**Hand-over note: stair-climbing tracked hand truck**

I visited a delivery company that carries cartons and small appliances into flats without lifts. Its crews work alone, and back injuries are rising. It wants a battery hand truck that rolls on wheels on the flat and drives itself up and down stairs on tracks. It will run the trucks itself and repair them in its own workshop. Expect 1,500 trucks a year.

What they need:

- Payload 80 kg, on stairs of up to 35 degrees. Their usual steps are 180 mm high and 260 mm deep.
- A flight of 15 steps within a minute at full load.
- If the operator lets go of the controls, the truck stops and holds its load on the stairs.
- 0.7 hours of running on a charge, with a battery that the crew swaps on the street.
- Power in the 24 V, 90 W class that their workshop is equipped for.
- The footing reaches at least 300 mm under the load.
- The grip can be set at 1,300 mm or more above the floor for tall staff, and the handle withstands a 340 N pull, fore or aft.
- Folded for the van rack: at most 1,050 mm high, 600 mm wide and 250 mm deep.
- At most 17 kg, since one person lifts it into the van.
- It stands by itself on a level floor, both loaded and folded.
- Rain, wet streets and winter grit: IP54.
- Tracks, wheels and battery are replaced with hand tools, and the truck is back in service within an hour.

They have no preference for how the rest is done.

## Design

**1. Work out what the stairs ask**

Steps of 180 by 260 mm put their edges 316 mm apart, on a 34.7 degree slope. I take the truck as 15 kg.

- Lifting: 95 kg × 9.81 × sin 35° = 535 N.
- Track friction, taken as 0.2: 0.2 × 95 × 9.81 × cos 35° = 153 N.
- Handle: 340 N at the grip, fully extended.
- Footing: 785 N, centred about 190 mm ahead of its hinge, is 149 N m.

**2. Make the tracks long enough for two edges**

The drive and idler wheels stand 668 mm apart. That is 2.1 step pitches, so the straight run always spans two edges. A 500 mm track would at times rest on one edge and rock. The belt is an endless 8 mm pitch timing belt with 189 teeth and a lugged back: 2 × 668 + 176 = 1,512 mm.

**3. Swing the tracks out instead of fixing them**

Tracks fixed along the uprights would be simpler. But on a 35 degree stair they would leave the fully extended grip only about 190 mm above the line of step edges. Swinging them out by 13.75 degrees raises it to about 590 mm and sets the load more upright. The price is that the load's weight moves towards the lower end of the track, so the operator must steady the handle.

The track frame hinges on the wheel axle. The wheels therefore stay 19 mm inside the lugs' face at any angle and clear the steps while the belts lie on their edges. With the tracks shut, the belts hang 48 mm above the floor.

**4. Hold the tracks open with an over-centre prop**

A 188 mm prop runs from the uprights to pins in slots in the rails. When open, its pins stand 52 mm past dead centre, so thrust drives the short latch above them against the slots' upper ends. Two springs throw this latch into 8 mm notches at either end. The handle's pull alone gives the prop a thrust of 340 N × 1,382 mm ÷ 437 mm = 1.1 kN, which is still to be tested together with the load's share.

**5. Use one motor for both tracks**

Two motors would need matched speeds, or the truck would slew on the stairs. One motor on a common shaft keeps the belts in step.

- Speed: 3,000 rpm ÷ 80 × 176 mm = 6.6 m/min, or 21 steps a minute.
- Power: 688 N × 0.11 m/s = 76 W at the belts, or 88 W through 90 % and 96 % efficient gears. Belt flexing and seals take the last 2 W of the 90, so there is no margin.
- A self-locking worm drive could hold without a brake, but at less than 50 % efficiency it would need over 150 W.
- Torque needed: 688 N × 28 mm = 19.3 N m.
- Torque available: 0.287 N m × 50 × 0.90 × 1.6 × 0.96 = 19.8 N m. The current limit allows 26 N m.
- Gearhead at that limit: 26 ÷ 1.6 ÷ 0.96 = 17 N m, against its rating of 25.
- Brake: 0.5 N m × 80 = 40 N m at the shaft, against 15 to hold the load.

The 70 mm square gearhead lies across the truck above the shaft. Meshing its 20-tooth gear directly with the shaft's 32-tooth gear gives 32.5 mm between centres, which puts the shaft inside the gearhead. A 17-tooth middle gear opens this to 53 mm. All three are case-hardened and run in a greased, sealed aluminium case.

**6. Support the belts between their wheels**

Step edges would push an unsupported belt into the rail. Each rail carries a polyethylene strip on which the belt's teeth slide, with a ramp at each end. The idlers have 11 mm of tension travel, and slack lets the belt pass over the rail's top.

**7. Build a light welded frame**

Uprights are flat-oval 6061 extrusions, 28 by 38 mm with 2.5 mm walls. The pair weighs 1.0 kg, against 2.9 kg in steel of the same section. Their long way lies fore and aft, in line with the pull on the handle.

The handle is a 17.5 by 28.6 mm tube with 2 mm walls. At full height each leg sees 170 N × 753 mm ÷ 822 mm³ = 156 MPa at its guide's narrow lower end, well below the yield of 6061-T6. One knob turned by 80 degrees draws both 6.35 mm lock rods back by 10 mm. Locked, they reach right through the legs' inner walls; drawn back, they clear the uprights' bores.

**8. Fold the footing and let stops carry it**

The toe plate is 4.76 mm 5052 sheet with pressed ribs, on a box beam with gusseted cheeks. It turns on a 12.7 mm rod, but two blocks bearing on the uprights' feet take the load's moment: 149 N m ÷ 35 mm ÷ 2 = 2.1 kN each. A plate inside each foot backs the wall there. Gas struts hold the toe plate down or up.

**9. Make letting go stop the drive**

The pod has two hold-to-run buttons and a power rocker. Releasing a button ramps the drive down in 0.3 s and the spring brake closes. Hardware removes drive and brake supply after 0.5 s in any case. Going down, the motor feeds the pack, and the truck slows if the pack is too full.

The 24 V, 5 Ah pack drops into a pocket behind the panel and is held by a clip on its lid. Controller and pack each have a box from the same mould.

**Making, at 1,500 a year**

- Uprights, rails, beam, panel and toothed wheels: aluminium extrusions, sawn and machined. Constant sections keep them simple.
- Lugs, cheeks, prop and latch plates: laser-cut plate. Bearing seats are bored after welding to the rails, so that those welds do not move them, and a mandrel keeps them in line while the cross tubes are welded.
- Shafts, sleeves and pins: turned. Gears: hobbed, hardened and ground.
- Boxes, guides, sliders and knob: moulded, with draft.
- Bought: gearmotor with brake, belts, castor wheels, struts, bearings, switches, cells, plugs, fasteners and the strap for the van rack.

**Cables**

A coiled four-core lead runs from the pod down behind the crossbar and follows the handle's travel. Motor and brake leads loop under the panel and share one keyed plug. The pod and motor plugs lock with screw rings, so the controller stays sealed during service.

**Assembly**

1. Weld and coat the main frame, toe plate, prop, latch and track frame.
2. Press gear and bearing on to the gearhead's shaft before its motor is fitted.
3. Fit strips, sprockets, stub shaft, middle gear, gear case, gearmotor, cross shaft, idlers and belts to the track frame.
4. Fit the handle lock, toe plate, struts and tested controller to the main frame.
5. Slide in the dressed handle, set the guides' screws, then fit the blanking plugs.
6. Fit prop and latch, bring in the track frame, slide out the latch pins and lock them.
7. Join the frames with the stub axles, fit the wheels, drop in the battery and plug in.

**Check against the brief**

- 80 kg on 35 degrees: to be tested. The rating is 19.8 N m against 19.3, and belt flexing and seals, estimated at 0.5, use up that margin. Friction of 0.25 would need 20.3 without them, and each kilogram of stair support adds 0.2. The 1.9 kg left for it brings the need to 20.2, over the rating, so the drive must be geared lower before release: 90:1 in all instead of 80:1 would give 22.3 N m at over 18 steps a minute. Test with wet, gritty belts and the support fitted.
- 15 steps in a minute: met, 21 at rated speed.
- Stop and hold: missed. The brake holds by calculation, 40 N m against 15. But a low, deep load's weight can pass over the tracks' lower end, so the operator must keep hold of the handle. Test this and the stopping distance. Before release the truck needs a hinged support on the steps below that holds such a load when the handle is let go, since its fall can injure the crew. It must trail freely over steps and landings, lock at once when a button is let go, and reach a step pitch, 316 mm, further down the slope than the load's weight, so that it always finds an edge. Where it hinges, how letting go locks it and how strong it must be have still to be worked out, and the model doesn't have it.
- 0.7 h: met, 5 Ah ÷ (4.9 A for the motor + 0.4 A for brake and controls) = 0.94 h of continuous full-load climbing. The pack lifts out by hand.
- 24 V, 90 W: met, the motor is rated at just that.
- Footing 300 mm: met, about 335.
- Grip 1,300 mm: met, 1,445. Handle at 340 N: met in its legs, 156 MPa against a yield of 240; the plastic guides and slides, the welded uprights and the prop are to be load-tested. Comfort and holding force on stairs: to be tested with crews.
- Folded size: met when strapped upright, about 953 high, 518 wide over the axle nuts and 221 deep. Leaning on its own feet it takes up about 295 of depth, so each truck comes with a bought 2 m webbing strap with a cam buckle, which stays in the van and isn't in the model yet. It goes round both uprights, above the folded toe plate, and round a bar of the rack, and draws the truck upright against it. The stair support must fold away within the 250.
- 17 kg: to be checked. A rough tally of the pieces comes to 15.1, which leaves 1.9 for the stair support, so weigh the first truck with it.
- Standing: loaded, to be tested. With the tracks shut it settles about 4 degrees forwards, until the toe plate's ribs meet the floor, so tall loads matter most. That gap must stay, since it lets the plate's tip down to slide under a carton. A load centred 600 mm up shifts forwards by 600 × sin 4° = 42 mm, to about 232 ahead of the hinge, and the ribs reach 332. Folded, to be tested: it leans 5 degrees forwards and is estimated to tip back after only 6 degrees. The lean must stay, since upright it would tip back after 1 degree. With the tracks open it must be held.
- IP54: to be tested. Switches and plugs are bought to IP65, but the gearmotor and its brake are specified without a rating, so IP54 must be asked of their maker.
- Repair within an hour: to be tested. Wheels and battery are quick. A belt is not: the pivot lugs trap it, so both wheels and stub axles come off and the frames are parted. Spanner, hex keys, screwdriver, hammer and pin punch do for all three.
- Production cost: not costed.

design.py (build123d, millimetres) builds the pieces and their assembly, and ends with product, the parts list, where each made piece names the folder of its shop programs. Its other words: bodies: what moves as one, the first standing still; joins: how the copies of a body hold; joints: a tree, each at 0 in the pose drawn; after: joints that move first; holds_by: the pair that keeps a setting, or hand, or load; stops: copies that meet at the end of a range; loops: pins that close a linkage; couples: gears, screws, belts and cables; rolls: how it runs on the floor; springs: their two ends; cables: drawn only; order: each copy with the way it comes from, and how far; show: about six seconds of the product at work; stands: false if it is held, hung or bolted down; along: threaded on before the wire is fixed; prop: only held or worked on; carries: the load of its use; yearly: how many are made in a year; spec: the ratings, loads, sizes and flows of such a product; turn: leaves its place by turning; drives: what moves each axis; tools: tool points with their payload; unit: two parts of one bought reducer or screw. Part 1 of 4:

FILE: design.py
"""Stair-climbing tracked hand truck: 80 kg payload, one 24 V gearmotor driving two rubber tracks.

x runs across, y towards the operator, z up. Right and left are the operator's: the motor is on the right, at -x.
"""

from functools import cache
from math import acos, asin, atan2, cos, degrees, hypot, pi, radians, sin, sqrt, tan

from build123d import *


SIDES = RIGHT, LEFT = -1, 1
UP = (Align.CENTER, Align.CENTER, Align.MIN)
DOWN = (Align.CENTER, Align.CENTER, Align.MAX)
CLEAR = {3: 3.4, 4: 4.5, 5: 5.5, 6: 6.6}  # clearance holes
PITCH = {3: 0.5, 4: 0.7, 5: 0.8, 6: 1, 10: 1.5}
SINK = 2.24  # head of an ISO 10642 screw, in diameters
LEAD = 0.5  # lead-in chamfers
EDGE_BREAK = 0.3  # chamfer on the cut edges of toe plate, panel and rails, which isn't drawn
THIN, SHEET = 1.52, 1.9  # stock sheet
PLATE_5, PLATE_8, PLATE_10, PLATE_13 = 4.76, 7.94, 9.53, 12.7  # stock plate

# Main frame
UPRIGHT_X, UPRIGHT_W, UPRIGHT_D, UPRIGHT_WALL, UPRIGHT_H = 182.5, 28, 38, 2.5, 747
INSIDE_X = UPRIGHT_X - UPRIGHT_W / 2
BAR_Z, BAR_D, BAR_H, BAR_WALL, BAR_R = 713.5, 20, 40, 2, 2.5
PANEL_Y, PANEL_T, PANEL_Z, PANEL_H, PANEL_HALF = -15, 3, 132, 161, 172.7
BEAD_H, BEAD_T, PANEL_EDGE = 7, 0.8, 0.5
AXLE_Y, AXLE_Z, AXLE_D = 42.5, 62.5, 12.7
TUBE_D, TUBE_WALL, AXLE_TUBE_HALF = 15.875, 1.6, 188.8
PIVOT_HOLE, BUSH_D, BUSH_FLANGE, BUSH_FLANGE_T = 12.8, 15.081, 22.2, 1.17  # flanged plain bushes 1/2 x 19/32 in
BRACKET_R, BRACKET_FOOT, BRACKET_BORE = 13, 20, 16.1
FOOT_Z, FOOT_PLAY, DRAIN = 7, 0.4, 8
PARK_LEAN = 5  # with its toe plate folded the truck leans so far forwards, on the mitred feet of its uprights
FOOT_RISE = AXLE_Z - AXLE_Z / cos(radians(PARK_LEAN)) + AXLE_Y * tan(radians(PARK_LEAN))
SOFT_DRAFT, DRAFT = 0.5, 1

# Handle, guides and lock
LEG_W, LEG_D, LEG_WALL, BEND_R = 17.462, 28.575, 2, 55
CRANK_Z, CRANK_ANGLE, CRANK_L = 963, 27, 148
HANDLE_DOWN, HANDLE_MID, HANDLE_UP, LOCK_HOLE = 184, 175, 350, 7
GRIP_T, GRIP_FROM = 2.5, 66
GUIDE_L, GUIDE_LIP, GUIDE_FIT, GUIDE_SCREW_Z, GUIDE_SCREW_HOLE, GUIDE_ROD_HOLE = 55, 3, 0.3, 742, 4.2, 8
SLIDER_L, SLIDER_FIT, SLIDER_PIN, SLIDE_PLAY = 20, 0.4, 4, 0.6
LOCK_MODULE, LOCK_TEETH, LOCK_FACE, KNOB_TURN = 0.8, 18, 8, 80
LOCK_R = LOCK_MODULE * LOCK_TEETH / 2
LOCK_TRAVEL = LOCK_R * radians(KNOB_TURN)
ROD_D, ROD_TAIL, ROD_TIP, ROD_HOLE, RACK_GAPS = 6.35, -58, 180.5, 6.5, range(-2, 7)  # the knob draws the tips back out of the uprights' bores
ROD_OFFSET = LOCK_R + ROD_D / 2 - LOCK_MODULE
LOCK_BLOCK_X, LOCK_BLOCK_PLAY, SPRING_SEAT = 45, 0.2, -17
ROD_CLIP_D, ROD_CLIP_T, ROD_GROOVE = 5, 0.7, 0.74  # DIN 6799 size 5: groove diameter, clip thickness, groove width
ROD_CLIPS = (SPRING_SEAT, LOCK_BLOCK_X - ROD_CLIP_T, LOCK_BLOCK_X + PLATE_10 + LOCK_TRAVEL)
LOCK_SCREW_X = LOCK_BLOCK_X + PLATE_10 / 2
LOCK_WINDOWS, WINDOW_R = ((-80, -57), (-43, 43), (57, 80)), 3.5
COVER_L, COVER_W, COVER_SCREW_X = 182, 18, 86
SPRING_WIRE, SPRING_D, SPRING_FREE, SPRING_COILS = 0.8, 8.6, 42, 12  # 9 N locked, 15 N open
SPRING_L = LOCK_BLOCK_X + SPRING_SEAT
SPINDLE_D, SPINDLE_FLAT, SPINDLE_HEAD, SPINDLE_HEAD_H, SPINDLE_L, SPINDLE_HOLE = 7.9, 3, 12, 2, 38, 8
PINION_HUB, PINION_FRONT, PINION_BACK, LOCK_BACKLASH = 11.5, 7.6, 7.4, 0.12
KNOB_Y, KNOB_HUB, KNOB_HOLE, KNOB_RIM, KNOB_H, KNOB_WALL = 7.5, 16.2, 16.5, 17.5, 31.5, 2.5
LOBES, LOBE_AT, LOBE_R, VALLEY_R, KNOB_PIN, KNOB_PIN_Y = 7, 19, 5.5, 7, 3, 17

# Switch pod
POD_L, POD_W, POD_R, POD_FOOT, POD_TOP, POD_EDGE = 77, 30.5, 10, 6.5, 36, 1.5
SADDLE_W, BUTTON_X, BUTTON_THREAD, BUTTON_DEPTH, ROCKER_HOLE = 26.4, 27, 16, 10, 20
POD_SCREW_X, POD_SCREW_DEPTH, KEY_HOLE, WAY_Y, WAY_W, WAY_H, LEAD_HOLE = 14.5, 11, 8, 7, 5, 5, 7
BUTTON_STROKE, ROCKER_SWING, ROCKER_PANEL, RECESS_D, RECESS_H = 2, 20, 2, 22, 6
BUTTON_RING, ROCKER_FLANGE, POTTING_BRIM = (BUTTON_THREAD, 20, 1.5), 23, 0.5

# Toe plate, measured from its pivot
TOE_Z, TOE_RISE, TOE_FOLD, TOE_ROD_D, TOE_ROD_THREAD = 48, 0.9, 90, 12.7, 12
LEG_Z = TOE_Z + TOE_ROD_D / 2 + HANDLE_DOWN  # the lowered handle lands on the toe plate's rod
SLIDER_Z = (LEG_Z, UPRIGHT_H - GUIDE_L - HANDLE_UP - SLIDER_L)
TOE_TOP, TOE_ROOT, TOE_SHOULDER, TOE_TIP, TOE_BOW = -23, 12, -26, -358, 6
TOE_ROOT_HALF, TOE_TIP_HALF, TOE_ROOT_R, TOE_TIP_R = 251, 150, 32, 42
WINDOW_IN, WINDOW_ROOT, WINDOW_ROOT_OUT, WINDOW_TIP, WINDOW_TIP_R, WINDOW_ROOT_R = 39, -62, 122, -296, 23, 18
RIB_DEPTH, RIB_SLOPE, RIB_CORNER, RIB_BLEND, RIB_ROOT, RIB_TIP = 5, 22, 19, 12, -78, -332
MID_RIB, SIDE_RIB = ((-31, 31), (-27, 27)), ((142, 211), (93, 149))  # x from and to, at the root and at the tip
BEAM_FRONT, BEAM_TOP, BEAM_WALL, BEAM_R, BEAM_NOSE, SEAM_Z, SEAM = -21, 14, 2.5, 3.5, 10, 2, 0.4
CHEEK_X = 166.9 - PLATE_10
CHEEK_PILOT = 10  # of the bush seat; it vents the beam while the cheeks are welded on
EAR_FOOT, EAR_TOP, EAR_FRONT, EAR_BACK, EAR_R = 11, 31.5, -23, 3, 6
HEEL_R, HEEL_FRONT, GUSSET_Y, GUSSET_TIP = 14, -30, -170, 3
STOP_D, STOP_H, STOP_L = 22.225, 15.875, 23
STRUT_EAR, STRUT_TOP = (-7, 22), (25, 146)
STRUT_D, STRUT_ROD, STRUT_EYE_W, STRUT_BODY, STRUT_ROD_L = 14, 6, 4.8, (13, 64), 42
STRUT_LUG_R, STRUT_LUG_FRONT = 9, -5
SLEEVE_D, SLEEVE_BORE, SLEEVE_L, SLEEVE_FLANGE, SLEEVE_FLANGE_T, SLEEVE_HOLE = 8.9, 6.2, 7.3, 14, 1.5, 9

# Track frame, measured from the drive shaft, z along the rails
FOLDED_LEAN, FOLD, PIVOT = 1.4, 13.75, (-46, -20)
RAIL_X, RAIL_W, RAIL_D, RAIL_SIDE, RAIL_WALL, RAIL_R = 173, 35, 47, 3, 2, 1
RAIL_IN, RAIL_OUT = RAIL_X - RAIL_W / 2, RAIL_X + RAIL_W / 2
CENTRES, RAIL_L, FORK_LOW, FORK_HIGH, SHAFT_HOLE = 668, 667, 27, 633, 24
CHEEK_STEP, STEP_LOW, STEP_HIGH = 2, 26, 638
RECESS, SPINE_W, SPINE_H = 5.6, 14, 3.2
DOVETAIL_NECK, DOVETAIL_W, DOVETAIL_H, DOVETAIL_PLAY = 9.2, 11.2, 2.2, 0.2
STRIP_W, STRIP_T, STRIP_LIP_W, STRIP_LIP_H = 28.6, 6, 1.3, 2.6
STRIP_GROOVE_W, STRIP_GROOVE_H, RAMP_RUN, RAMP_DROP = 6, 3, 11, 5.4
STRIP_NOSE, STRIP_PEG, STRIP_HOLE = 24, 46, 5.6  # each nose lies 1.5 off its wheel's teeth, the upper one with the idler slack
CROSS_D, CROSS_WALL, CROSS_Z, VENT = 22.225, 2, (126, 546.5), 4
LUG_R = 13
BELT_PITCH, BELT_TEETH, BELT_LUGS, BELT_W, SPROCKET_TEETH, SPROCKET_W = 8, 189, 120, 25, 22, 28  # 1512-8M
PITCH_R = BELT_PITCH * SPROCKET_TEETH / (2 * pi)
SPROCKET_R, BELT_ROOT, BELT_BACK, TOOTH_AT, TOOTH_R, GROOVE_R = 27.3, 27.35, 32.5, 26.6, 2.6, 2.75
GROOVE_FLARE, GROOVE_TIP_R = 12, 0.8
LUG_H, LUG_BASE, LUG_TIP = 3.2, 7.4, 4.4
GUIDE_RIB_W, GUIDE_RIB_R, GUIDE_GROOVE_W, GUIDE_GROOVE_R = 4, 24.4, 5, 23.5
VOIDS, VOID_D, VOID_AT = 8, 6, 18.2
IDLER_AXLE_D, IDLER_BORE, TENSION_UP, TENSION_DOWN, TENSION_SLOT = 9.98, 22, 3, 8, 10.2
BLOCK_W, BLOCK_T, BLOCK_HIGH, BLOCK_LOW, BLOCK_TOP, BLOCK_POCKET, BLOCK_EDGE = 21, 14, 4.5, -47, 14, 12.2, 1
COUNTERBORE_D, COUNTERBORE_H = 11, 6.5
TENSION_X, IDLER_AXLE_HALF = RAIL_W / 2 + BLOCK_T / 2, RAIL_W / 2 + BLOCK_POCKET - 0.5
IDLER_SPACER_D, IDLER_SPACER_L, IDLER_PLAY = 14, 1.25, 0.25
BLOCK_SPACER_D, BLOCK_SPACER_WALL = 11.112, 2.2

# Drive
B6000, B6801, B6902, B6903 = (10, 26, 8, 15.1), (12, 21, 5, 14.8), (15, 28, 7, 19.2), (17, 30, 7, 21.2)  # all 2RS: bore, outside, width, inner ring
SEAT_FIT, HOUSING_FIT, FLOAT_FIT = 0.01, 0.015, 0.015  # k6 under turning inner rings and gears, N7 round outer rings that locate, H7 round those that float
SHAFT_D, SPROCKET_BORE, SHAFT_END, SPACER_D, SPROCKET_PIN = 15.875, 15.9, 200, 19, 4
SOCKET_D, SOCKET_END, SOCKET_BORE, SOCKET_DEPTH, COUPLING_PIN, COUPLING_X = 19, -80, 12, 17, 5, -88.5
COUPLING_FLOAT = 1  # each way, for the welded frame's width
GEAR_MODULE, GEAR_BACKLASH, SHAFT_TEETH, MIDDLE_TEETH, MOTOR_TEETH = 1.25, 0.08, 32, 17, 20
GEAR_FACE, MOTOR_FACE, MOTOR_AT = 17, 20, (-15, 51)
SHAFT_HUB, MOTOR_HUB = [(21, -5.5), (21, -4.5), (26, -4.5), (26, 0)], [(14.8, -2), (14.8, 0)]  # each ends in a nose on its bearing's inner ring
NEEDLES, GEAR_WASHER, GEAR_PIN_L, GEAR_PIN_IN = (8, 11, 8), (8.1, 14, 1), 32, 8.2  # bore, outside, width
NEEDLE_RACE = 0.025  # the middle gear's bore is ground so far over size: 0.010 to 0.019 of play on an m6 pin
GEAR_KEY, MOTOR_KEY = (5, 20), (4, 20)  # DIN 6885: square side, length
KEY_SEAT, KEY_WAY = {4: 2.5, 5: 3}, {4: 1.8, 5: 2.3}
CIRCLIP = (14.3, 19)  # DIN 471 15 x 1: groove, outside
CIRCLIP_GROOVE = 1.1
FRAME_SQ, FRAME_R, FRAME_SCREWS, LOBE, NECK_R = 70, 4, 58, 25, 7  # 70 mm gearmotor frame, screws on an 82 circle
GASKET_T, CASE_T, CASE_FLOOR, GEAR_ROOM, MIDDLE_ROOM, CASE_ROOM = 0.5, 24, 5, 22, 12.7, 26
PLATE_HOLE, CASE_SEAT, MOTOR_SEAT = 26, 11.8, 6.5  # the motor plate's shaft hole, and the depths of its bearing seats
CASE_X = -RAIL_IN + PLATE_13 + GASKET_T
SEAL_D, SEAL_W, SEAL_LIP, PILOT_D, PILOT_H = 27, 4, 20, 32, 2
DOWEL_D, DOWEL_L, GASKET_DOWEL, DOWELS = 4, 12, 4.2, ((-45, 63), (15, 63))
GEARHEAD_L, FLANGE_T, MOTOR_D, MOTOR_L, BRAKE_COVER_L, RATIO = 44, 9, 62, 76, 44, 50
MOTOR_X = CASE_X + CASE_T
GEAR_X = (CASE_X - GASKET_T + MOTOR_X - CASE_FLOOR - GEAR_FACE) / 2

# Prop and latch
PROP_Z, PROP_L, PROP_W, PROP_X, PROP_RUNGS = 497.5, 188, 25.4, 143.5, (21, 100)
BOSS_X, BOSS_COPE = PROP_X - 0.5 + SLEEVE_L, 2.5
LATCH_L, LATCH_W, LATCH_X, LATCH_WALL, NOTCH, NOTCH_PLAY = 50, 17, 136, 4.1, 8, 0.4
PIN_D, PIN_X, PIN_L, PIN_HOLE, PIN_SCREW_X, SLOT_W = 7.938, 122, 39, 8.1, 127, 8.5
PIN_SLIDE, PIN_ROOM, PIN_SCREW_SEAT, PIN_SCREW_SUNK = 6.5, 22, 8, 2
COIL_WIRE, COIL_R, COIL_TURNS, COIL_PITCH, COIL_FREE = 1.2, 11, 3, 1.3, 155  # each spring gives 195 N mm with the tracks shut, 90 with them open
COIL_HOOK, COIL_HOLE, COIL_TAIL, COIL_BEND, COIL_LIFT = 30, 2, 4, 2.4, 1.3
ARBOR_D, ARBOR_L, LATCH_SPACER_L, SPACER_BORE = 19, 6.5, 2.5, 8.2
PIN_WASHER, PIN_WASHER_X = (PIN_D - 0.04, 15, 1.3), 152  # it keeps the spring's hook at the end of its pin

# Wheels
WHEEL_X, WHEEL_D, WHEEL_W, HUB_W, CAP_D, CAP_RISE = 217, 125, 32, 28, 76, 4
JOURNAL_D, AXLE_ROOT, AXLE_HALF, AXLE_PIN, AXLE_PIN_X = 9.98, 125, 248, 4, 150
CAP_X, SPRING_WASHER_T = WHEEL_X + HUB_W / 2 + CAP_RISE, 2.2

# Battery and controller, which share one moulded box
BOX_W, BOX_L, BOX_H, BOX_WALL, BOX_R, LID_T, LID_LIP = 78, 156, 42, 2.2, 4.5, 3, 7
LIP_PLAY, LIP_T, LID_SEAL_W, LID_SEAL_T, LID_GROOVE = 0.2, 1.5, 1.4, 1.6, 1.1  # the sponge is squeezed by 31 %
POST_R, POST_CORE, POST_PILOT, POST_GRIP, BOX_CORNER, BOX_COVE = 4, 4, 2.4, 11, 2.2, 0.6
LID_SCREWS = (BOX_W - 2 * BOX_R, BOX_L - 2 * BOX_R)
CONTROL_X, CONTROL_Z, CONTROL_SCREWS = 50, 210, (62, 124)
CHASSIS_W, CHASSIS_L, CHASSIS_WINDOW, STANDOFF_D, STANDOFF_L = 70.5, 134, (46, 112, 5), 4.2, 10
BOARD_W, BOARD_L, BOARD_T, BOARD_SCREWS = 70, 112, 1.6, (60, 102)
BUSH_HOLE, ENTRY_H, JACK_D, JACK_HOLE, JACK_BORE, JACK_FLANGE, SEAL_RING_T, SEAL_SQUEEZE, NECK_SQUEEZE = 10, 23, 14, 14.5, 10, 18, 1, 0.2, 0.7
JACK_THREAD, JACK_RING = (2, 7), 17  # the plugs' M14 x 1 coupling rings
LEAD_D = {"pod": 4.4, "battery": 5, "motor": 6, "brake": 5}
ENTRIES = {"pod": (1, 1), "battery": (1, -19), "motor": (-1, 14)}  # end of the box, x in it
ENTRY_D = {"pod": JACK_HOLE, "battery": 13, "motor": JACK_HOLE}  # the board's plugs, 12.6 across at most, pass holes and nuts
BATTERY_X, PLUG_AT, PLUG_D, PLUG_HOLE, GAUGE_AT, GAUGE_HOLE = -52, 18, 16, 16.5, -12, 5
HOLDER_W, HOLDER_D, HOLDER_H, HOLDER_FLOOR_W, HOLDER_FLOOR_D = 83, 48, 138, 70, 42
HOLDER_WINDOW, HOLDER_WINDOW_R, HOLDER_WINDOW_Z, HOLDER_SLOT, HOLDER_SLOT_Z = (58, 84), 5, 68, (18, 44), (42, 102)
BATTERY_Z = PANEL_Z + SHEET + (HOLDER_D - BOX_H) * tan(radians(DRAFT)) + BOX_L / 2
CATCH_W, CATCH_T, CATCH_TAB, CATCH_R, CATCH_PLAY, CATCH_NOSE = 32, 1.5, 16, 5, 0.6, 0.8
BARBS, BARB_PITCH, BARB_H, BARB_LAND, BARB_RAMP = 5, 7, 2.9, 1.2, 30
BANDS = ((240, 22), (158, 40))  # height and width of the hook-and-loop bands


# Places

def across(x, y=0, z=0):
    """Own z along +x, own x along +y."""
    return Location(Plane((x, y, z), (0, 1, 0), (1, 0, 0)))


def outward(side, x, y=0, z=0):
    """Own z away from the middle, at x from it."""
    return Location(Plane((side * x, y, z), (0, 1, 0), (side, 0, 0)))


def inward(side, x, y=0, z=0):
    """Own z towards the middle, at x from it."""
    return Location(Plane((side * x, y, z), (0, 1, 0), (-side, 0, 0)))


def flatwise(side, x, thickness, y=0, z=0):
    """A plate that lies from x to x + thickness off the middle, the same way up on both sides."""
    return across(x if side > 0 else -x - thickness, y, z)


def rearward(x, y, z):
    """Own z along +y, own y up."""
    return Location(Plane((x, y, z), (-1, 0, 0), (0, 1, 0)))


def point(place, *xyz):
    return list((place * Pos(*xyz)).position)


def way(place, *xyz):
    return list(Vector(point(place, *xyz)) - place.position)


def grid(spacing):
    return [(i * spacing[0] / 2, j * spacing[1] / 2) for i in SIDES for j in SIDES]


def box_end(end, x):
    """On the drafted top (1) or bottom (-1) wall of a box, z out of it."""
    y = BOX_L / 2 - (BOX_H - ENTRY_H) * tan(radians(DRAFT))
    return Location(Plane((x, end * y, ENTRY_H), (1, 0, 0), (0, end * cos(radians(DRAFT)), -sin(radians(DRAFT)))))


def track_place(fold):
    return Pos(0, AXLE_Y, AXLE_Z) * Rot(FOLDED_LEAN - fold, 0, 0) * Pos(0, -PIVOT[0], -PIVOT[1])


def pin_height(fold, branch):
    """Where the prop's end meets the slot's line: below (-1) or above (1) dead centre."""
    _, y, z = point(track_place(fold).inverse(), 0, 0, PROP_Z)
    return z + branch * sqrt(PROP_L**2 - y**2)


def prop_angle(fold, height):
    _, y, z = point(track_place(fold), 0, 0, height)
    return degrees(atan2(y, PROP_Z - z))


def middle_place():
    """The middle gear meshes with the shaft's and the motor's, in front of the line between them."""
    low, high, span = GEAR_MODULE * (MIDDLE_TEETH + SHAFT_TEETH) / 2, GEAR_MODULE * (MIDDLE_TEETH + MOTOR_TEETH) / 2, hypot(*MOTOR_AT)
    heading = atan2(MOTOR_AT[1], MOTOR_AT[0]) + acos((low**2 + span**2 - high**2) / (2 * low * span))
    return low * cos(heading), low * sin(heading)


TRACK, MIDDLE_AT = track_place(0), middle_place()
PIN_SHUT, PIN_OPEN = pin_height(0, -1), pin_height(FOLD, 1)
PROP_ANGLE = prop_angle(0, PIN_SHUT)
PROP_SWING = prop_angle(FOLD, PIN_OPEN) - PROP_ANGLE
LATCH_LEAN = degrees(asin(NOTCH / LATCH_L))
LATCH_RISE = sqrt(LATCH_L**2 - NOTCH**2)
PROP = Pos(0, 0, PROP_Z) * Rot(PROP_ANGLE, 0, 0)
LATCH = TRACK * Pos(0, 0, PIN_SHUT) * Rot(-LATCH_LEAN, 0, 0)
TOE = Pos(0, 0, TOE_Z) * Rot(-TOE_RISE, 0, 0)
CRANK = Pos(0, 0, CRANK_Z) * Rot(CRANK_ANGLE, 0, 0)
HEAD = CRANK * Pos(0, 0, CRANK_L)
CONTROL, BATTERY = rearward(CONTROL_X, PANEL_Y, CONTROL_Z), rearward(BATTERY_X, PANEL_Y, BATTERY_Z)
MOTOR = TRACK * across(MOTOR_X, *MOTOR_AT)
STRUT_FOOT = point(TOE, 0, *STRUT_EAR)[1:]
STRUT_X = CHEEK_X - (SLEEVE_L + SLEEVE_FLANGE_T) / 2
STRUT_ANGLE = degrees(atan2(STRUT_FOOT[0] - STRUT_TOP[0], STRUT_TOP[1] - STRUT_FOOT[1]))


# Shared outlines and features

def oval(width, depth, mode=Mode.ADD):
    """Flat oval, its long way along y."""
    return SlotOverall(depth, width, rotation=90, mode=mode)


def rounded(corners):
    """Face through corners (x, y) or (x, y, radius)."""
    face = Face(Wire.make_polygon([c[:2] for c in corners]))
    for c in corners:
        if len(c) > 2:
            face = face.fillet_2d(c[2], [face.vertices().sort_by_distance(c[:2])[0]])
    return face if face.normal_at().Z > 0 else -face


def link_outline(a, ra, b, rb):
    """Two circles and the tangents between them."""
    heading, spread = atan2(b[1] - a[1], b[0] - a[0]), acos((ra - rb) / hypot(b[0] - a[0], b[1] - a[1]))
    on = lambda c, r, turn: (c[0] + r * cos(heading + turn), c[1] + r * sin(heading + turn))
    return Face(Wire([
        Edge.make_three_point_arc(on(a, ra, spread), on(a, ra, pi), on(a, ra, -spread)),
        Edge.make_line(on(a, ra, -spread), on(b, rb, -spread)),
        Edge.make_three_point_arc(on(b, rb, -spread), on(b, rb, 0), on(b, rb, spread)),
        Edge.make_line(on(b, rb, spread), on(a, ra, spread))]))


def gear_outline(module, teeth, backlash):
    """20 degree involute, a tooth on +x."""
    pitch = module * teeth / 2
    base, root, tip = pitch * cos(radians(20)), pitch - 1.25 * module, pitch + module
    involute = lambda r: tan(acos(base / r)) - acos(base / r)
    half = lambda r: (pi * module / 2 - backlash) / (2 * pitch) + involute(pitch) - involute(max(r, base))
    polar = lambda r, a: Vector(r * cos(a), r * sin(a))
    radii, edges = [base + (tip - base) * (k / 5) ** 1.5 for k in range(6)], []
    for k in range(teeth):
        a, step = 2 * pi * k / teeth, 2 * pi / teeth
        edges += [
            Edge.make_line(polar(root, a - half(root)), polar(base, a - half(base))),
            Edge.make_spline([polar(r, a - half(r)) for r in radii]),
            Edge.make_three_point_arc(polar(tip, a - half(tip)), polar(tip, a), polar(tip, a + half(tip))),
            Edge.make_spline([polar(r, a + half(r)) for r in radii[::-1]]),
            Edge.make_line(polar(base, a + half(base)), polar(root, a + half(root))),
            Edge.make_three_point_arc(polar(root, a + half(root)), polar(root, a + step / 2), polar(root, a + step - half(root)))]
    return Face(Wire(edges))


def turned(profile):
    """Solid about z from (diameter, z) or (diameter, z, radius) corners."""
    return Solid.revolve(Plane.XZ * rounded([(c[0] / 2, *c[1:]) for c in profile]), 360, Axis.Z)


def ring_profile(bore, outside, length, edge=0.2):
    return [(bore, 0), (outside - 2 * edge, 0), (outside, edge), (outside, length - edge), (outside - 2 * edge, length), (bore, length)]


def pin_profile(d, start, end, middle=(), edge=LEAD):
    return [(0, start), (d - 2 * edge, start), (d, start + edge), *middle, (d, end - edge), (d - 2 * edge, end), (0, end)]


def groove(d, root, start, width):
    return [(d, start), (root, start), (root, start + width), (d, start + width)]


def drilled(at, along, d, depth, point_angle=None):
    """The room that a drill takes; depth counts to the end of the full diameter."""
    tip = d / 2 / tan(radians(point_angle / 2)) if point_angle else 0
    return Plane(at, z_dir=along) * turned([(0, 0), (d, 0), (d, depth), (0, depth + tip)])


def countersunk(at, along, screw, depth):
    """Clearance hole and 90 degree seat of an ISO 10642 screw."""
    top = SINK * screw
    return Plane(at, z_dir=along) * turned([(0, 0), (top, 0), (CLEAR[screw], (top - CLEAR[screw]) / 2), (CLEAR[screw], depth), (0, depth)])


def keyseat(d, key, z):
    """Round-ended seat in the +x side of a shaft."""
    side, length = key
    return Solid.extrude(Plane((d / 2 - KEY_SEAT[side], 0, z), (0, 0, 1), (1, 0, 0)) * link_outline(((side - length) / 2, 0), side / 2, ((length - side) / 2, 0), side / 2), (side, 0, 0))


def keyway_top(bore, key):
    return bore / 2 + KEY_WAY[key[0]]


def plate(outline, thickness, holes=()):
    """A flat piece with round holes (x, y, d)."""
    with BuildPart() as piece:
        with BuildSketch():
            add(outline)
            for x, y, d in holes:
                with Locations((x, y)):
                    Circle(d / 2, mode=Mode.SUBTRACT)
        extrude(amount=thickness)
    return piece.part


def revolved(profile, cuts=()):
    """A turned piece with what is drilled or milled in it afterwards."""
    with BuildPart() as piece:
        add(turned(profile))
        for cut in cuts:
            add(cut, mode=Mode.SUBTRACT)
    return piece.part


def tube(d, wall, length, cuts=()):
    """Round tube about z, its middle at the origin."""
    return revolved([(d - 2 * wall, -length / 2), (d, -length / 2), (d, length / 2), (d - 2 * wall, length / 2)], cuts)


# Main frame

def oval_section(width, depth, wall):
    with BuildSketch() as section:
        oval(width, depth)
        oval(width - 2 * wall, depth - 2 * wall, Mode.SUBTRACT)
    return section.sketch


def rod_z(side):
    """The rack that locks the left leg lies above the pinion, the other below it."""
    return BAR_Z + side * ROD_OFFSET


UPRIGHT_HOLES = [(TOE_Z, PIVOT_HOLE), (GUIDE_SCREW_Z, 4)]  # height and diameter, through both flats


def lock_holes(side):
    """Height and depth, from the inner flat. The crossbar's end covers them, so they are drilled before it is welded on."""
    if side == RIGHT:  # both lock rods are fed in through this upright
        return [(rod_z(s), UPRIGHT_W) for s in SIDES]
    return [(rod_z(side), UPRIGHT_W / 2)]


def make_upright(side):
    inner, outwards = -side * UPRIGHT_W / 2, (side, 0, 0)
    with BuildPart() as upright:
        extrude(oval_section(UPRIGHT_W, UPRIGHT_D, UPRIGHT_WALL), UPRIGHT_H)
        split(bisect_by=Plane.XY.rotated((-PARK_LEAN, 0, 0)).moved(Pos(0, 0, FOOT_RISE)))
        for z, depth in lock_holes(side):
            add(drilled((inner, 0, z), outwards, LOCK_HOLE, depth), mode=Mode.SUBTRACT)
        for z, d in UPRIGHT_HOLES:
            add(drilled((inner, 0, z), outwards, d, UPRIGHT_W), mode=Mode.SUBTRACT)
    return upright.part


def make_right_upright():
    return make_upright(RIGHT)


def make_left_upright():
    return make_upright(LEFT)


def crossbar_section():
    with BuildSketch() as section:
        RectangleRounded(BAR_D, BAR_H, BAR_R)
        RectangleRounded(BAR_D - 2 * BAR_WALL, BAR_H - 2 * BAR_WALL, BAR_R - BAR_WALL, mode=Mode.SUBTRACT)
    return section.sketch


def make_crossbar():
    with BuildPart() as bar:
        extrude(Plane.YZ * crossbar_section(), INSIDE_X, both=True)
        with BuildSketch(Plane.XY.offset(-BAR_H / 2)):  # windows for the lock in the underside
            for start, end in LOCK_WINDOWS:
                with Locations(((start + end) / 2, 0)):
                    RectangleRounded(end - start, BAR_D - 2 * BAR_WALL, WINDOW_R)
        extrude(amount=BAR_R, mode=Mode.SUBTRACT)
        for side in SIDES:
            add(countersunk((side * LOCK_SCREW_X, 0, -BAR_H / 2), (0, 0, 1), 3, BAR_R), mode=Mode.SUBTRACT)
            add(drilled((side * COVER_SCREW_X, 0, -BAR_H / 2), (0, 0, 1), 3, BAR_R), mode=Mode.SUBTRACT)
        add(drilled((0, 0, 0), (0, -1, 0), SPINDLE_HOLE, BAR_D), mode=Mode.SUBTRACT)
        add(drilled((0, 0, 0), (0, 1, 0), KNOB_HOLE, BAR_D), mode=Mode.SUBTRACT)
    return bar.part


def panel_section():
    return rounded([(0, 0, PANEL_EDGE), (0, PANEL_H, PANEL_EDGE), (-PANEL_T - BEAD_T, PANEL_H, 1), (-PANEL_T - BEAD_T, PANEL_H - BEAD_H + BEAD_T), (-PANEL_T, PANEL_H - BEAD_H), (-PANEL_T, 0, 1)])


PANEL_SCREWS = [(CONTROL_X + x, CONTROL_Z - PANEL_Z + z) for x, z in grid(CONTROL_SCREWS)]


def make_panel():
    with BuildPart() as panel:
        extrude(Plane.YZ * panel_section(), PANEL_HALF, both=True)
        for x, z in PANEL_SCREWS:
            add(drilled((x, -PANEL_T, z), (0, 1, 0), CLEAR[4], PANEL_T), mode=Mode.SUBTRACT)
    return panel.part


def make_battery_holder():
    """Its back lies on z = 0 and its floor at y = 0; sides and floor are folded up, towards the panel."""
    half, bend = HOLDER_W / 2, 2 * SHEET
    with BuildPart() as holder:
        with BuildSketch(Plane.XZ.offset(-bend)):
            add(rounded([(-half, HOLDER_D), (-half, 0, bend), (half, 0, bend), (half, HOLDER_D), (half - SHEET, HOLDER_D),
                         (half - SHEET, SHEET, SHEET), (SHEET - half, SHEET, SHEET), (SHEET - half, HOLDER_D)]))
        extrude(amount=bend - HOLDER_H)
        with BuildSketch(Plane.YZ):
            rise = HOLDER_FLOOR_D * tan(radians(DRAFT))  # the floor leans as the box's drafted end does
            add(rounded([(bend + 1, 0), (bend + 1, SHEET), (SHEET + rise * SHEET / HOLDER_FLOOR_D, SHEET, SHEET), (SHEET + rise, HOLDER_FLOOR_D), (rise, HOLDER_FLOOR_D), (0, 0, bend)]))
        extrude(amount=HOLDER_FLOOR_W / 2, both=True)
        with BuildSketch(), Locations((0, HOLDER_WINDOW_Z)):
            RectangleRounded(*HOLDER_WINDOW, HOLDER_WINDOW_R)
        extrude(amount=SHEET, mode=Mode.SUBTRACT)
        with BuildSketch(Plane.YZ), Locations([(y, HOLDER_D / 2) for y in HOLDER_SLOT_Z]):
            SlotOverall(HOLDER_SLOT[1], HOLDER_SLOT[0])
        extrude(amount=half, both=True, mode=Mode.SUBTRACT)
    return holder.part


def make_wheel_bracket():
    back, low = UPRIGHT_D / 2 - AXLE_Y, BRACKET_FOOT - AXLE_Z
    tangent = atan2(low, back) + acos(BRACKET_R / hypot(back, low))
    touch = (BRACKET_R * cos(tangent), BRACKET_R * sin(tangent))
    with BuildSketch() as outline:
        with BuildLine():
            Polyline((0, BRACKET_R), (back, BRACKET_R), (back, low), touch)
            ThreePointArc(touch, (BRACKET_R, 0), (0, BRACKET_R))
        make_face()
    return plate(outline.sketch, PLATE_5, [(0, 0, BRACKET_BORE)])


AXLE_SEAT = AXLE_TUBE_HALF - AXLE_ROOT + 2


def make_axle_tube():
    """Both ends are drilled out for the stub axles after welding"""
    seats = [drilled((0, 0, s * AXLE_TUBE_HALF), (0, 0, -s), PIVOT_HOLE, AXLE_SEAT, 118) for s in SIDES]
    return tube(TUBE_D, TUBE_WALL, 2 * AXLE_TUBE_HALF, [*seats, *(drilled((0, -TUBE_D, s * AXLE_PIN_X), (0, 1, 0), AXLE_PIN, 2 * TUBE_D) for s in SIDES)])


def make_strut_lug():
    front, back = STRUT_LUG_FRONT - STRUT_TOP[0], STRUT_LUG_R
    outline = rounded([(front, -back, 2), (back, -back, back - 1), (back, back, back - 1), (front, back, 2)])
    return plate(outline, PLATE_10, [(0, 0, 6)])


BOSS_L = INSIDE_X - BOSS_X + BOSS_COPE
BOSS_PROFILE = ring_profile(6, PROP_W, BOSS_L, LEAD)


def make_prop_boss():
    with BuildPart() as boss:
        add(turned(BOSS_PROFILE))
        with BuildSketch(Plane.XZ), Locations((0, UPRIGHT_X - BOSS_X)):  # coped to the upright
            SlotOverall(UPRIGHT_D, UPRIGHT_W)
        extrude(amount=PROP_W, both=True, mode=Mode.SUBTRACT)
    return boss.part


BORE_W, BORE_D = UPRIGHT_W - 2 * UPRIGHT_WALL, UPRIGHT_D - 2 * UPRIGHT_WALL


def make_foot_plate():
    return plate(oval(BORE_W - FOOT_PLAY, BORE_D - FOOT_PLAY), PLATE_8, [(0, 0, DRAIN)])


GUIDE_HOLES = [(GUIDE_SCREW_Z - UPRIGHT_H, GUIDE_SCREW_HOLE), *((rod_z(s) - UPRIGHT_H, GUIDE_ROD_HOLE) for s in SIDES)]


def make_handle_guide(drill=True):
    with BuildPart() as guide:
        with BuildSketch():
            oval(UPRIGHT_W, UPRIGHT_D)
        extrude(amount=GUIDE_LIP)
        fillet(guide.edges().group_by(Axis.Z)[-1], 1)
        with BuildSketch():  # sleeve inside the upright
            oval(BORE_W - GUIDE_FIT, BORE_D - GUIDE_FIT)
        extrude(amount=-GUIDE_L, taper=SOFT_DRAFT)
        with BuildSketch(Plane.XY.offset(-GUIDE_L)):
            oval(LEG_W + SLIDE_PLAY, LEG_D + SLIDE_PLAY)
        extrude(amount=GUIDE_L + GUIDE_LIP, taper=-SOFT_DRAFT, mode=Mode.SUBTRACT)
        for z, d in GUIDE_HOLES * drill:
            add(drilled((-BORE_W, 0, z), (1, 0, 0), d, 2 * BORE_W), mode=Mode.SUBTRACT)
    return guide.part


AXLE_SHOULDER, AXLE_THREAD = 2 * WHEEL_X - CAP_X, CAP_X + LEAD
RELIEF_D, RELIEF_W = 7.8, 3.15
AXLE_TIP = [(JOURNAL_D, AXLE_HALF - 1), (JOURNAL_D - 2, AXLE_HALF)]
AXLE_END = [(AXLE_D, AXLE_SHOULDER), (JOURNAL_D, AXLE_SHOULDER), *groove(JOURNAL_D, RELIEF_D, AXLE_THREAD - RELIEF_W, RELIEF_W), *AXLE_TIP, (0, AXLE_HALF)]  # M10 ends


def make_axle():
    """A stub pinned into each end of the axle tube"""
    return revolved([*pin_profile(AXLE_D, AXLE_ROOT, AXLE_HALF)[:3], *AXLE_END], [drilled((0, -AXLE_D, AXLE_PIN_X), (0, 1, 0), AXLE_PIN, 2 * AXLE_D)])


TOE_ROD_HALF = UPRIGHT_X + UPRIGHT_W / 2 + 0.5  # its screws seat on the rod, clear of the uprights


def make_toe_rod():
    """Through both uprights and the toe beam, with an M5 screw in each end"""
    threads = [drilled((0, 0, s * TOE_ROD_HALF), (0, 0, -s), 5, TOE_ROD_THREAD) for s in SIDES]
    return revolved(pin_profile(TOE_ROD_D, -TOE_ROD_HALF, TOE_ROD_HALF), threads)


# Handle lock: the knob turns a pinion between two spring-loaded racks

def make_lock_rod():
    step, depth = pi * LOCK_MODULE, 2.25 * LOCK_MODULE
    mouth = step / 2 + 2 * LOCK_MODULE * tan(radians(20)) + 0.05
    floor = mouth - 2 * depth * tan(radians(20))
    grooves = [c for start in ROD_CLIPS for c in groove(ROD_D, ROD_CLIP_D, start, ROD_GROOVE)]
    with BuildPart() as rod:
        add(turned(pin_profile(ROD_D, ROD_TAIL, ROD_TIP, grooves)))
        with BuildSketch(Plane.XZ), Locations([(ROD_D / 2, k * step) for k in RACK_GAPS]):
            Polygon((0, -mouth / 2), (0, mouth / 2), (-depth, floor / 2), (-depth, -floor / 2), align=None)
        extrude(amount=ROD_D, both=True, mode=Mode.SUBTRACT)
    return rod.part


LOCK_BLOCK_H = BAR_H - 2 * BAR_WALL


def make_lock_block():
    outline = rounded([(x * (BAR_D / 2 - BAR_WALL - LOCK_BLOCK_PLAY), y, 1.5) for x, y in
                       ((-1, -LOCK_BLOCK_H / 2), (1, -LOCK_BLOCK_H / 2), (1, LOCK_BLOCK_H / 2 - LOCK_BLOCK_PLAY), (-1, LOCK_BLOCK_H / 2 - LOCK_BLOCK_PLAY))])
    with BuildPart() as block:
        add(plate(outline, PLATE_10, [(0, s * ROD_OFFSET, ROD_HOLE) for s in SIDES]))
        add(drilled((0, -LOCK_BLOCK_H / 2, PLATE_10 / 2), (0, 1, 0), 3, LOCK_BLOCK_H / 2 - ROD_OFFSET), mode=Mode.SUBTRACT)
    return block.part


def make_lock_cover():
    return plate(rounded([(x, y, 3) for x, y in ((-COVER_L / 2, -COVER_W / 2), (COVER_L / 2, -COVER_W / 2), (COVER_L / 2, COVER_W / 2), (-COVER_L / 2, COVER_W / 2))]),
                 THIN, [(s * COVER_SCREW_X, 0, CLEAR[3]) for s in SIDES])


def make_lock_spring():
    return revolved([(SPRING_D - 2 * SPRING_WIRE, 0), (SPRING_D, 0), (SPRING_D, SPRING_L), (SPRING_D - 2 * SPRING_WIRE, SPRING_L)])


def pinion_bore():
    """Its flat lies towards +y."""
    with BuildSketch() as bore:
        Circle(SPINDLE_HOLE / 2)
        with Locations((0, SPINDLE_FLAT + 0.05)):
            Rectangle(SPINDLE_D, SPINDLE_D, align=(Align.CENTER, Align.MIN), mode=Mode.SUBTRACT)
    return bore.sketch


def make_lock_pinion():
    """Of steel, since a hand that wrings the knob against its stop with 3 N m puts 170 MPa in a tooth."""
    with BuildPart() as pinion:
        extrude(gear_outline(LOCK_MODULE, LOCK_TEETH, LOCK_BACKLASH), LOCK_FACE / 2, both=True)
        add(turned([(0, -PINION_FRONT), (PINION_HUB, -PINION_FRONT), (PINION_HUB, PINION_BACK), (0, PINION_BACK)]))
        extrude(pinion_bore(), PINION_FRONT, both=True, mode=Mode.SUBTRACT)
    return pinion.part


SPINDLE_PROFILE = [(0, -SPINDLE_HEAD_H), (SPINDLE_HEAD - 2, -SPINDLE_HEAD_H), (SPINDLE_HEAD, 1 - SPINDLE_HEAD_H), (SPINDLE_HEAD, 0), (SPINDLE_D, 0),
                   (SPINDLE_D, SPINDLE_L - LEAD), (SPINDLE_D - 2 * LEAD, SPINDLE_L), (0, SPINDLE_L)]
SPINDLE_Y = -BAR_D / 2 - 0.1


def make_lock_spindle():
    with BuildPart() as spindle:
        add(turned(SPINDLE_PROFILE))
        with Locations((SPINDLE_FLAT, 0, BAR_WALL)):
            Box(SPINDLE_D, SPINDLE_D, SPINDLE_L, align=(Align.MIN, Align.CENTER, Align.MIN), mode=Mode.SUBTRACT)
        add(drilled((0, -SPINDLE_D, KNOB_PIN_Y - SPINDLE_Y), (0, 1, 0), KNOB_PIN, 2 * SPINDLE_D), mode=Mode.SUBTRACT)
    return spindle.part


def star_outline(inset=0):
    """Lobes and valleys, all tangent."""
    step, edges = 2 * pi / LOBES, []
    valley_at = LOBE_AT * cos(step / 2) + sqrt((LOBE_R + VALLEY_R) ** 2 - (LOBE_AT * sin(step / 2)) ** 2)
    polar = lambda r, a: Vector(r * cos(a), r * sin(a))
    touch = lambda a, b: polar(LOBE_AT, a) + (polar(valley_at, b) - polar(LOBE_AT, a)).normalized() * (LOBE_R - inset)
    for a in (k * step for k in range(LOBES)):
        edges += [Edge.make_three_point_arc(touch(a, a - step / 2), polar(LOBE_AT + LOBE_R - inset, a), touch(a, a + step / 2)),
                  Edge.make_three_point_arc(touch(a, a + step / 2), polar(valley_at - VALLEY_R - inset, a + step / 2), touch(a + step, a + step / 2))]
    return Face(Wire(edges))


def knob_skin():
    with BuildPart() as skin:
        extrude(Pos(0, 0, KNOB_RIM) * star_outline(), KNOB_H - KNOB_RIM, taper=DRAFT)
        fillet(skin.edges().group_by(Axis.Z)[-1], KNOB_WALL)
    return skin.part

def make_lock_knob(drill=True):
    with BuildPart() as knob:
        add(knob_skin())
        room = extrude(Pos(0, 0, KNOB_RIM) * star_outline(KNOB_WALL), KNOB_H - KNOB_RIM - KNOB_WALL, taper=DRAFT, mode=Mode.PRIVATE)
        add(room.solid().fillet(1, room.edges().group_by(Axis.Z)[-1]), mode=Mode.SUBTRACT)
        with BuildSketch():
            Circle(KNOB_HUB / 2)
        extrude(amount=KNOB_H - KNOB_WALL, taper=-SOFT_DRAFT)
        with BuildSketch():
            Circle(SPINDLE_HOLE / 2 + 0.2)
        extrude(amount=KNOB_H - KNOB_WALL, taper=SOFT_DRAFT, mode=Mode.SUBTRACT)
        if drill:
            add(drilled((0, -KNOB_HUB, KNOB_PIN_Y - KNOB_Y), (0, 1, 0), KNOB_PIN, 2 * KNOB_HUB), mode=Mode.SUBTRACT)
    return knob.part


# Handle

def leg_holes(side):
    return [rod_z(side) - lift for lift in (-HANDLE_DOWN, 0, HANDLE_MID, HANDLE_UP)]


def make_handle():
    top = point(HEAD, 0, 0, 0)[1:]
    with BuildPart() as handle:
        with BuildLine() as path:
            FilletPolyline((-UPRIGHT_X, 0, LEG_Z), (-UPRIGHT_X, 0, CRANK_Z), (-UPRIGHT_X, *top), (UPRIGHT_X, *top), (UPRIGHT_X, 0, CRANK_Z), (UPRIGHT_X, 0, LEG_Z), radius=BEND_R)
        sweep(Pos(-UPRIGHT_X, 0, LEG_Z) * oval_section(LEG_W, LEG_D, LEG_WALL), path.wire())
        for side in SIDES:
            for z in leg_holes(side):
                add(drilled((side * UPRIGHT_X, 0, z), (-side, 0, 0), LOCK_HOLE, LEG_W), mode=Mode.SUBTRACT)
            for z in SLIDER_Z:
                add(drilled((side * UPRIGHT_X - LEG_W, 0, z + SLIDER_L / 2), (1, 0, 0), SLIDER_PIN, 2 * LEG_W), mode=Mode.SUBTRACT)
        for x, upper, lower in POD_HOLES:
            for up, d in ((1, upper), (-1, lower)):
                add(HEAD * drilled((x, 0, 0), (0, 0, up), d, LEG_W), mode=Mode.SUBTRACT)
    return handle.part


# Place, hole in the upper wall, hole in the lower. The pod's screws pass the lower wall and clamp only the upper
POD_HOLES = [(-POD_SCREW_X, CLEAR[4], KEY_HOLE), (0, LEAD_HOLE, BUSH_HOLE), (POD_SCREW_X, CLEAR[4], KEY_HOLE)]


def make_grip():
    """Foam tube, drawn over the handle and cut away under the pod."""
    end = GRIP_FROM - CRANK_L
    with BuildPart() as grip:
        with BuildLine() as path:
            FilletPolyline((-UPRIGHT_X, 0, end), (-UPRIGHT_X, 0, 0), (UPRIGHT_X, 0, 0), (UPRIGHT_X, 0, end), radius=BEND_R)
        sweep(Pos(-UPRIGHT_X, 0, end) * oval_section(LEG_W + 2 * GRIP_T, LEG_D + 2 * GRIP_T, GRIP_T), path.wire())
        with BuildSketch(Plane.XY.offset(POD_FOOT)):
            RectangleRounded(POD_L, POD_W, POD_R)
        extrude(amount=LEG_W, mode=Mode.SUBTRACT)
        for x, _, d in POD_HOLES:
            add(drilled((x, 0, 0), (0, 0, -1), d if x else d + 3.5, LEG_W), mode=Mode.SUBTRACT)
    return grip.part


def make_leg_slider(drill=True):
    """Two on each leg: they run in the upright and are the handle's end stops"""
    with BuildPart() as slider:
        with BuildSketch():
            oval(BORE_W - SLIDE_PLAY, BORE_D - SLIDE_PLAY)
        extrude(amount=SLIDER_L, taper=SOFT_DRAFT)
        with BuildSketch(Plane.XY.offset(SLIDER_L)):
            oval(LEG_W + SLIDER_FIT, LEG_D + SLIDER_FIT)
        extrude(amount=-SLIDER_L, taper=-SOFT_DRAFT, mode=Mode.SUBTRACT)
        if drill:
            add(drilled((-BORE_W, 0, SLIDER_L / 2), (1, 0, 0), SLIDER_PIN, 2 * BORE_W), mode=Mode.SUBTRACT)
    return slider.part


def wire_way():
    with BuildSketch(Plane.XY.offset(LEG_W / 2)) as outline, Locations((0, WAY_Y)):
        SlotCenterToCenter(2 * BUTTON_X, WAY_W)
    return outline.sketch


def make_pod():
    with BuildPart() as pod:
        with BuildSketch(Plane.XY.offset(POD_FOOT)):
            RectangleRounded(POD_L, POD_W, POD_R)
        extrude(amount=POD_TOP - POD_FOOT)
        fillet(pod.edges().group_by(Axis.Z)[-1], POD_EDGE)
        with Locations((0, 0, LEG_W / 2)):  # saddle on the handle
            Box(2 * POD_L, SADDLE_W, LEG_W, align=DOWN, mode=Mode.SUBTRACT)
        extrude(wire_way(), WAY_H, mode=Mode.SUBTRACT)  # for the buttons' wires
        add(drilled((0, 0, POD_TOP), (0, 0, -1), ROCKER_HOLE, POD_TOP), mode=Mode.SUBTRACT)
        add(drilled((0, 0, POD_TOP - ROCKER_PANEL), (0, 0, -1), RECESS_D, RECESS_H), mode=Mode.SUBTRACT)  # for the rocker's snap wings
        for side in SIDES:  # M16 x 1 for the buttons, M4 for the screws
            add(drilled((side * BUTTON_X, 0, POD_TOP), (0, 0, -1), BUTTON_THREAD - 1, POD_TOP), mode=Mode.SUBTRACT)
            add(drilled((side * BUTTON_X, 0, POD_TOP), (0, 0, -1), BUTTON_THREAD, BUTTON_DEPTH), mode=Mode.SUBTRACT)
            add(drilled((side * POD_SCREW_X, 0, LEG_W / 2), (0, 0, 1), 4, POD_SCREW_DEPTH), mode=Mode.SUBTRACT)
    return pod.part


def make_pod_potting():
    """Poured into the wired pod as it lies upside down. It buries all terminals and the lead's stripped end, and shuts the bores from below"""
    top, brim = POD_TOP - BUTTON_DEPTH, LEG_W / 2 + POTTING_BRIM
    with BuildPart() as resin:
        extrude(wire_way(), WAY_H)
        split(bisect_by=Plane.XY.offset(brim))
        for x, d, switch in ((0, ROCKER_HOLE, make_rocker_body()), *((s * BUTTON_X, BUTTON_THREAD - 1, make_button_body()) for s in SIDES)):
            add(drilled((x, 0, brim), (0, 0, 1), d, top - brim))
            add(Pos(x, 0, POD_TOP) * switch, mode=Mode.SUBTRACT)
    return resin.part


# Toe plate

def toe_outline():
    half = [(CHEEK_X, TOE_ROOT), (CHEEK_X, BEAM_FRONT), (INSIDE_X - 5, BEAM_FRONT), (INSIDE_X, TOE_SHOULDER), (TOE_ROOT_HALF, TOE_SHOULDER, TOE_ROOT_R), (TOE_TIP_HALF, TOE_TIP + TOE_BOW, TOE_TIP_R)]
    return rounded([*half, (0, TOE_TIP, 1500), *((-c[0], *c[1:]) for c in half[::-1])])


def toe_window(side):
    centre = (WINDOW_IN + WINDOW_TIP_R, WINDOW_TIP)
    run = (WINDOW_ROOT_OUT - centre[0], WINDOW_ROOT - centre[1])
    tangent = atan2(run[1], run[0]) - acos(WINDOW_TIP_R / hypot(*run))
    touch = (centre[0] + WINDOW_TIP_R * cos(tangent), centre[1] + WINDOW_TIP_R * sin(tangent))
    with BuildSketch() as window:
        with BuildLine():
            FilletPolyline(touch, (WINDOW_ROOT_OUT, WINDOW_ROOT), (WINDOW_IN, WINDOW_ROOT), (WINDOW_IN, WINDOW_TIP), radius=WINDOW_ROOT_R)
            ThreePointArc((WINDOW_IN, WINDOW_TIP), (centre[0], WINDOW_TIP - WINDOW_TIP_R), touch)
        make_face()
    return window.sketch if side > 0 else window.sketch.mirror(Plane.YZ)


@cache
def toe_form(below):
    """All that lies above a surface so far below the plate's top, with the three ribs pressed down."""
    level, grow = TOE_TOP - below, below * tan(radians(RIB_SLOPE / 2))
    ribs = [MID_RIB, SIDE_RIB, [(-b, -a) for a, b in SIDE_RIB]]
    with BuildPart() as form:
        with Locations((0, (TOE_TIP + TOE_ROOT) / 2, level)):
            Box(2 * TOE_ROOT_HALF + 40, TOE_ROOT - TOE_TIP + 60, 30 + below, align=UP)
        for root, tip in ribs:
            with BuildSketch(Plane.XY.offset(level)):
                add(rounded([(x, y, RIB_CORNER) for x, y in ((root[0], RIB_ROOT), (tip[0], RIB_TIP), (tip[1], RIB_TIP), (root[1], RIB_ROOT))]))
                if grow:
                    offset(amount=grow)
            extrude(amount=-RIB_DEPTH, taper=90 - RIB_SLOPE)
        fillet(form.edges().group_by(Axis.Z)[0], RIB_BLEND + below)
        face = form.faces().filter_by(Plane.XY).filter_by_position(Axis.Z, level - 0.01, level + 0.01)[0]
        fillet([e for w in face.inner_wires() for e in w.edges()], RIB_BLEND + PLATE_5 - below)
    return form.part


def toe_blank():
    with BuildSketch() as blank:
        add(toe_outline())
        for side in SIDES:
            add(toe_window(side), mode=Mode.SUBTRACT)
    return blank.sketch


def make_toe_plate():
    with BuildPart() as toe:
        extrude(toe_blank(), -TOE_Z)
        add(toe_form(PLATE_5), mode=Mode.INTERSECT)
        add(toe_form(0), mode=Mode.SUBTRACT)
    return toe.part


def beam_section():
    with BuildSketch() as section:
        for inset, mode in ((0, Mode.ADD), (BEAM_WALL, Mode.SUBTRACT)):
            front, back, low, top = BEAM_FRONT + inset, TOE_ROOT - inset, TOE_TOP + inset, BEAM_TOP - inset
            add(rounded([(front, low, 1), (back, low, 1), (back, top, BEAM_R - inset), (front, top, BEAM_NOSE - inset)]), mode=mode)
        with Locations((BEAM_FRONT, SEAM_Z)):  # the line along its front
            RegularPolygon(SEAM, 4, mode=Mode.SUBTRACT)
    return section.sketch


def make_toe_beam():
    with BuildPart() as beam:
        extrude(Plane.YZ * beam_section(), CHEEK_X, both=True)
    return beam.part


def make_toe_cheek():
    """Its heel stands on the floor. Its gusset runs on under the side rib, past the flat between beam and ribs, and is
    welded to within 25 of its tip: 80 kg puts 50 MPa in the plate and 60 in the gusset"""
    under, ramp = TOE_TOP - PLATE_5, RIB_ROOT + 1.5
    rib = under - RIB_DEPTH
    with BuildSketch() as outline:
        add(rounded([(BEAM_FRONT, under), (ramp, under, RIB_BLEND), (ramp - RIB_DEPTH / tan(radians(RIB_SLOPE)), rib, RIB_BLEND + PLATE_5), (GUSSET_Y, rib),
                     (GUSSET_Y, rib - GUSSET_TIP, 2), (HEEL_FRONT, -TOE_Z, 100), (HEEL_R, -TOE_Z, HEEL_R), (HEEL_R, BEAM_TOP), (BEAM_FRONT, BEAM_TOP, BEAM_NOSE)]))
        add(rounded([(EAR_FRONT, EAR_FOOT, 1), (HEEL_R, EAR_FOOT), (HEEL_R, BEAM_TOP + 2, 6), (EAR_BACK, EAR_TOP, EAR_R), (EAR_FRONT, EAR_TOP, EAR_R)]))
    return plate(outline.sketch, PLATE_10, [(0, 0, BUSH_D), (*STRUT_EAR, 6)])


def make_toe_stop():
    """Bears on the upright's foot and carries the payload."""
    with BuildPart() as stop:
        Box(STOP_D, STOP_H, STOP_L, align=(Align.MAX, Align.MAX, Align.MIN))
    return stop.part


SLEEVE_PROFILE = [(SLEEVE_BORE, 0), (SLEEVE_FLANGE, 0), (SLEEVE_FLANGE, SLEEVE_FLANGE_T), (SLEEVE_D, SLEEVE_FLANGE_T), (SLEEVE_D, SLEEVE_L - 0.3), (SLEEVE_D - 0.6, SLEEVE_L), (SLEEVE_BORE, SLEEVE_L)]


def make_pivot_sleeve():
    """Clamped by its screw, so that prop or strut turns freely on it"""
    return revolved(SLEEVE_PROFILE)


# Track frame

STRIP_Y = RAIL_D / 2 - RECESS
FORK_W, FORK_R = RAIL_W - 2 * RAIL_SIDE, 5.5


def rail_section():
    """A box with a recess and a dovetail for the wear strip in its back"""
    x, y, inner, back = RAIL_W / 2, RAIL_D / 2, FORK_W / 2, STRIP_Y - RAIL_WALL
    outside = [(x, -y, RAIL_R), (x, y, RAIL_R), (inner, y), (inner, STRIP_Y), (DOVETAIL_NECK / 2, STRIP_Y), (DOVETAIL_W / 2, STRIP_Y - DOVETAIL_H)]
    inside = [(inner, RAIL_WALL - y), (inner, back), (SPINE_W / 2 + SPINE_H, back), (SPINE_W / 2, back - SPINE_H)]
    with BuildSketch() as section:
        for half, mode in ((outside, Mode.ADD), (inside, Mode.SUBTRACT)):
            add(rounded([*half, *((-c[0], *c[1:]) for c in half[::-1])]), mode=mode)
    return section.sketch


def prop_slot():
    """In y and z: the slot for the latch pins, with a notch backwards for the shut and the open tracks."""
    side, r, end = SLOT_W / 2, PIN_D / 2, PIN_HOLE / 2
    foot, top = PIN_SHUT - end, PIN_OPEN + LATCH_L + end
    shut, opened = (z + LATCH_RISE - end - NOTCH_PLAY for z in (PIN_SHUT, PIN_OPEN))  # the notches' floors
    roof = PIN_SHUT + LATCH_L + end + NOTCH_PLAY
    return rounded([(-side, foot, r), (side, foot, r), (side, shut), (NOTCH + r, shut, r), (NOTCH + r, roof, r), (side, roof),
                    (side, opened), (NOTCH + r, opened, r), (NOTCH + r, top, r), (-side, top, r)])


def tension_slot():
    with BuildSketch() as slot, Locations((0, (TENSION_UP - TENSION_DOWN) / 2)):
        SlotCenterToCenter(TENSION_UP + TENSION_DOWN, TENSION_SLOT, rotation=90)
    return slot.sketch


def make_rail(side):
    inner = -side * RAIL_W / 2
    with BuildPart() as rail:
        extrude(Pos(0, 0, -RAIL_D / 2) * rail_section(), RAIL_L + RAIL_D)
        with BuildSketch(Plane.YZ):  # round ends, shaft hole, idler slot and the blocks' screw
            with Locations((0, RAIL_L / 2)):
                SlotCenterToCenter(RAIL_L, RAIL_D, rotation=90)
            Circle(SHAFT_HOLE / 2, mode=Mode.SUBTRACT)
            add(Pos(0, CENTRES) * tension_slot(), mode=Mode.SUBTRACT)
            with Locations((0, CENTRES + BLOCK_LOW)):
                Circle(CLEAR[6] / 2, mode=Mode.SUBTRACT)
        extrude(amount=RAIL_W, both=True, mode=Mode.INTERSECT)
        with BuildSketch(Plane.XZ):  # forks for sprocket and idler
            with Locations((0, FORK_LOW - RAIL_D), (0, FORK_HIGH + RAIL_D)):
                RectangleRounded(FORK_W, 2 * RAIL_D, FORK_R)
        extrude(amount=RAIL_D, both=True, mode=Mode.SUBTRACT)
        with Locations((0, RAIL_D - CHEEK_STEP, STEP_LOW - RAIL_D), (0, RAIL_D - CHEEK_STEP, STEP_HIGH + RAIL_D)):  # the forks' back edges are stepped down
            Box(RAIL_W, RAIL_D, 2 * RAIL_D, mode=Mode.SUBTRACT)
        with BuildSketch(Plane.YZ.offset(inner)):
            add(prop_slot())
            with Locations([(0, z) for z in CROSS_Z]):
                Circle(VENT / 2)
        extrude(amount=side * RAIL_SIDE, mode=Mode.SUBTRACT)
        add(drilled((0, 0, STRIP_PEG), (0, 1, 0), 3, RAIL_D), mode=Mode.SUBTRACT)
    return rail.part


def make_right_rail():
    return make_rail(RIGHT)


def make_left_rail():
    return make_rail(LEFT)


def make_cross_tube():
    return tube(CROSS_D, CROSS_WALL, 2 * RAIL_IN)


def make_pivot_lug():
    """Carries the drive shaft's outer bearing and swings on the wheel axle."""
    return plate(link_outline((0, 0), RAIL_D / 2 - CHEEK_STEP, PIVOT, LUG_R), PLATE_8, [(0, 0, B6902[1] - HOUSING_FIT), (*PIVOT, BUSH_D)])
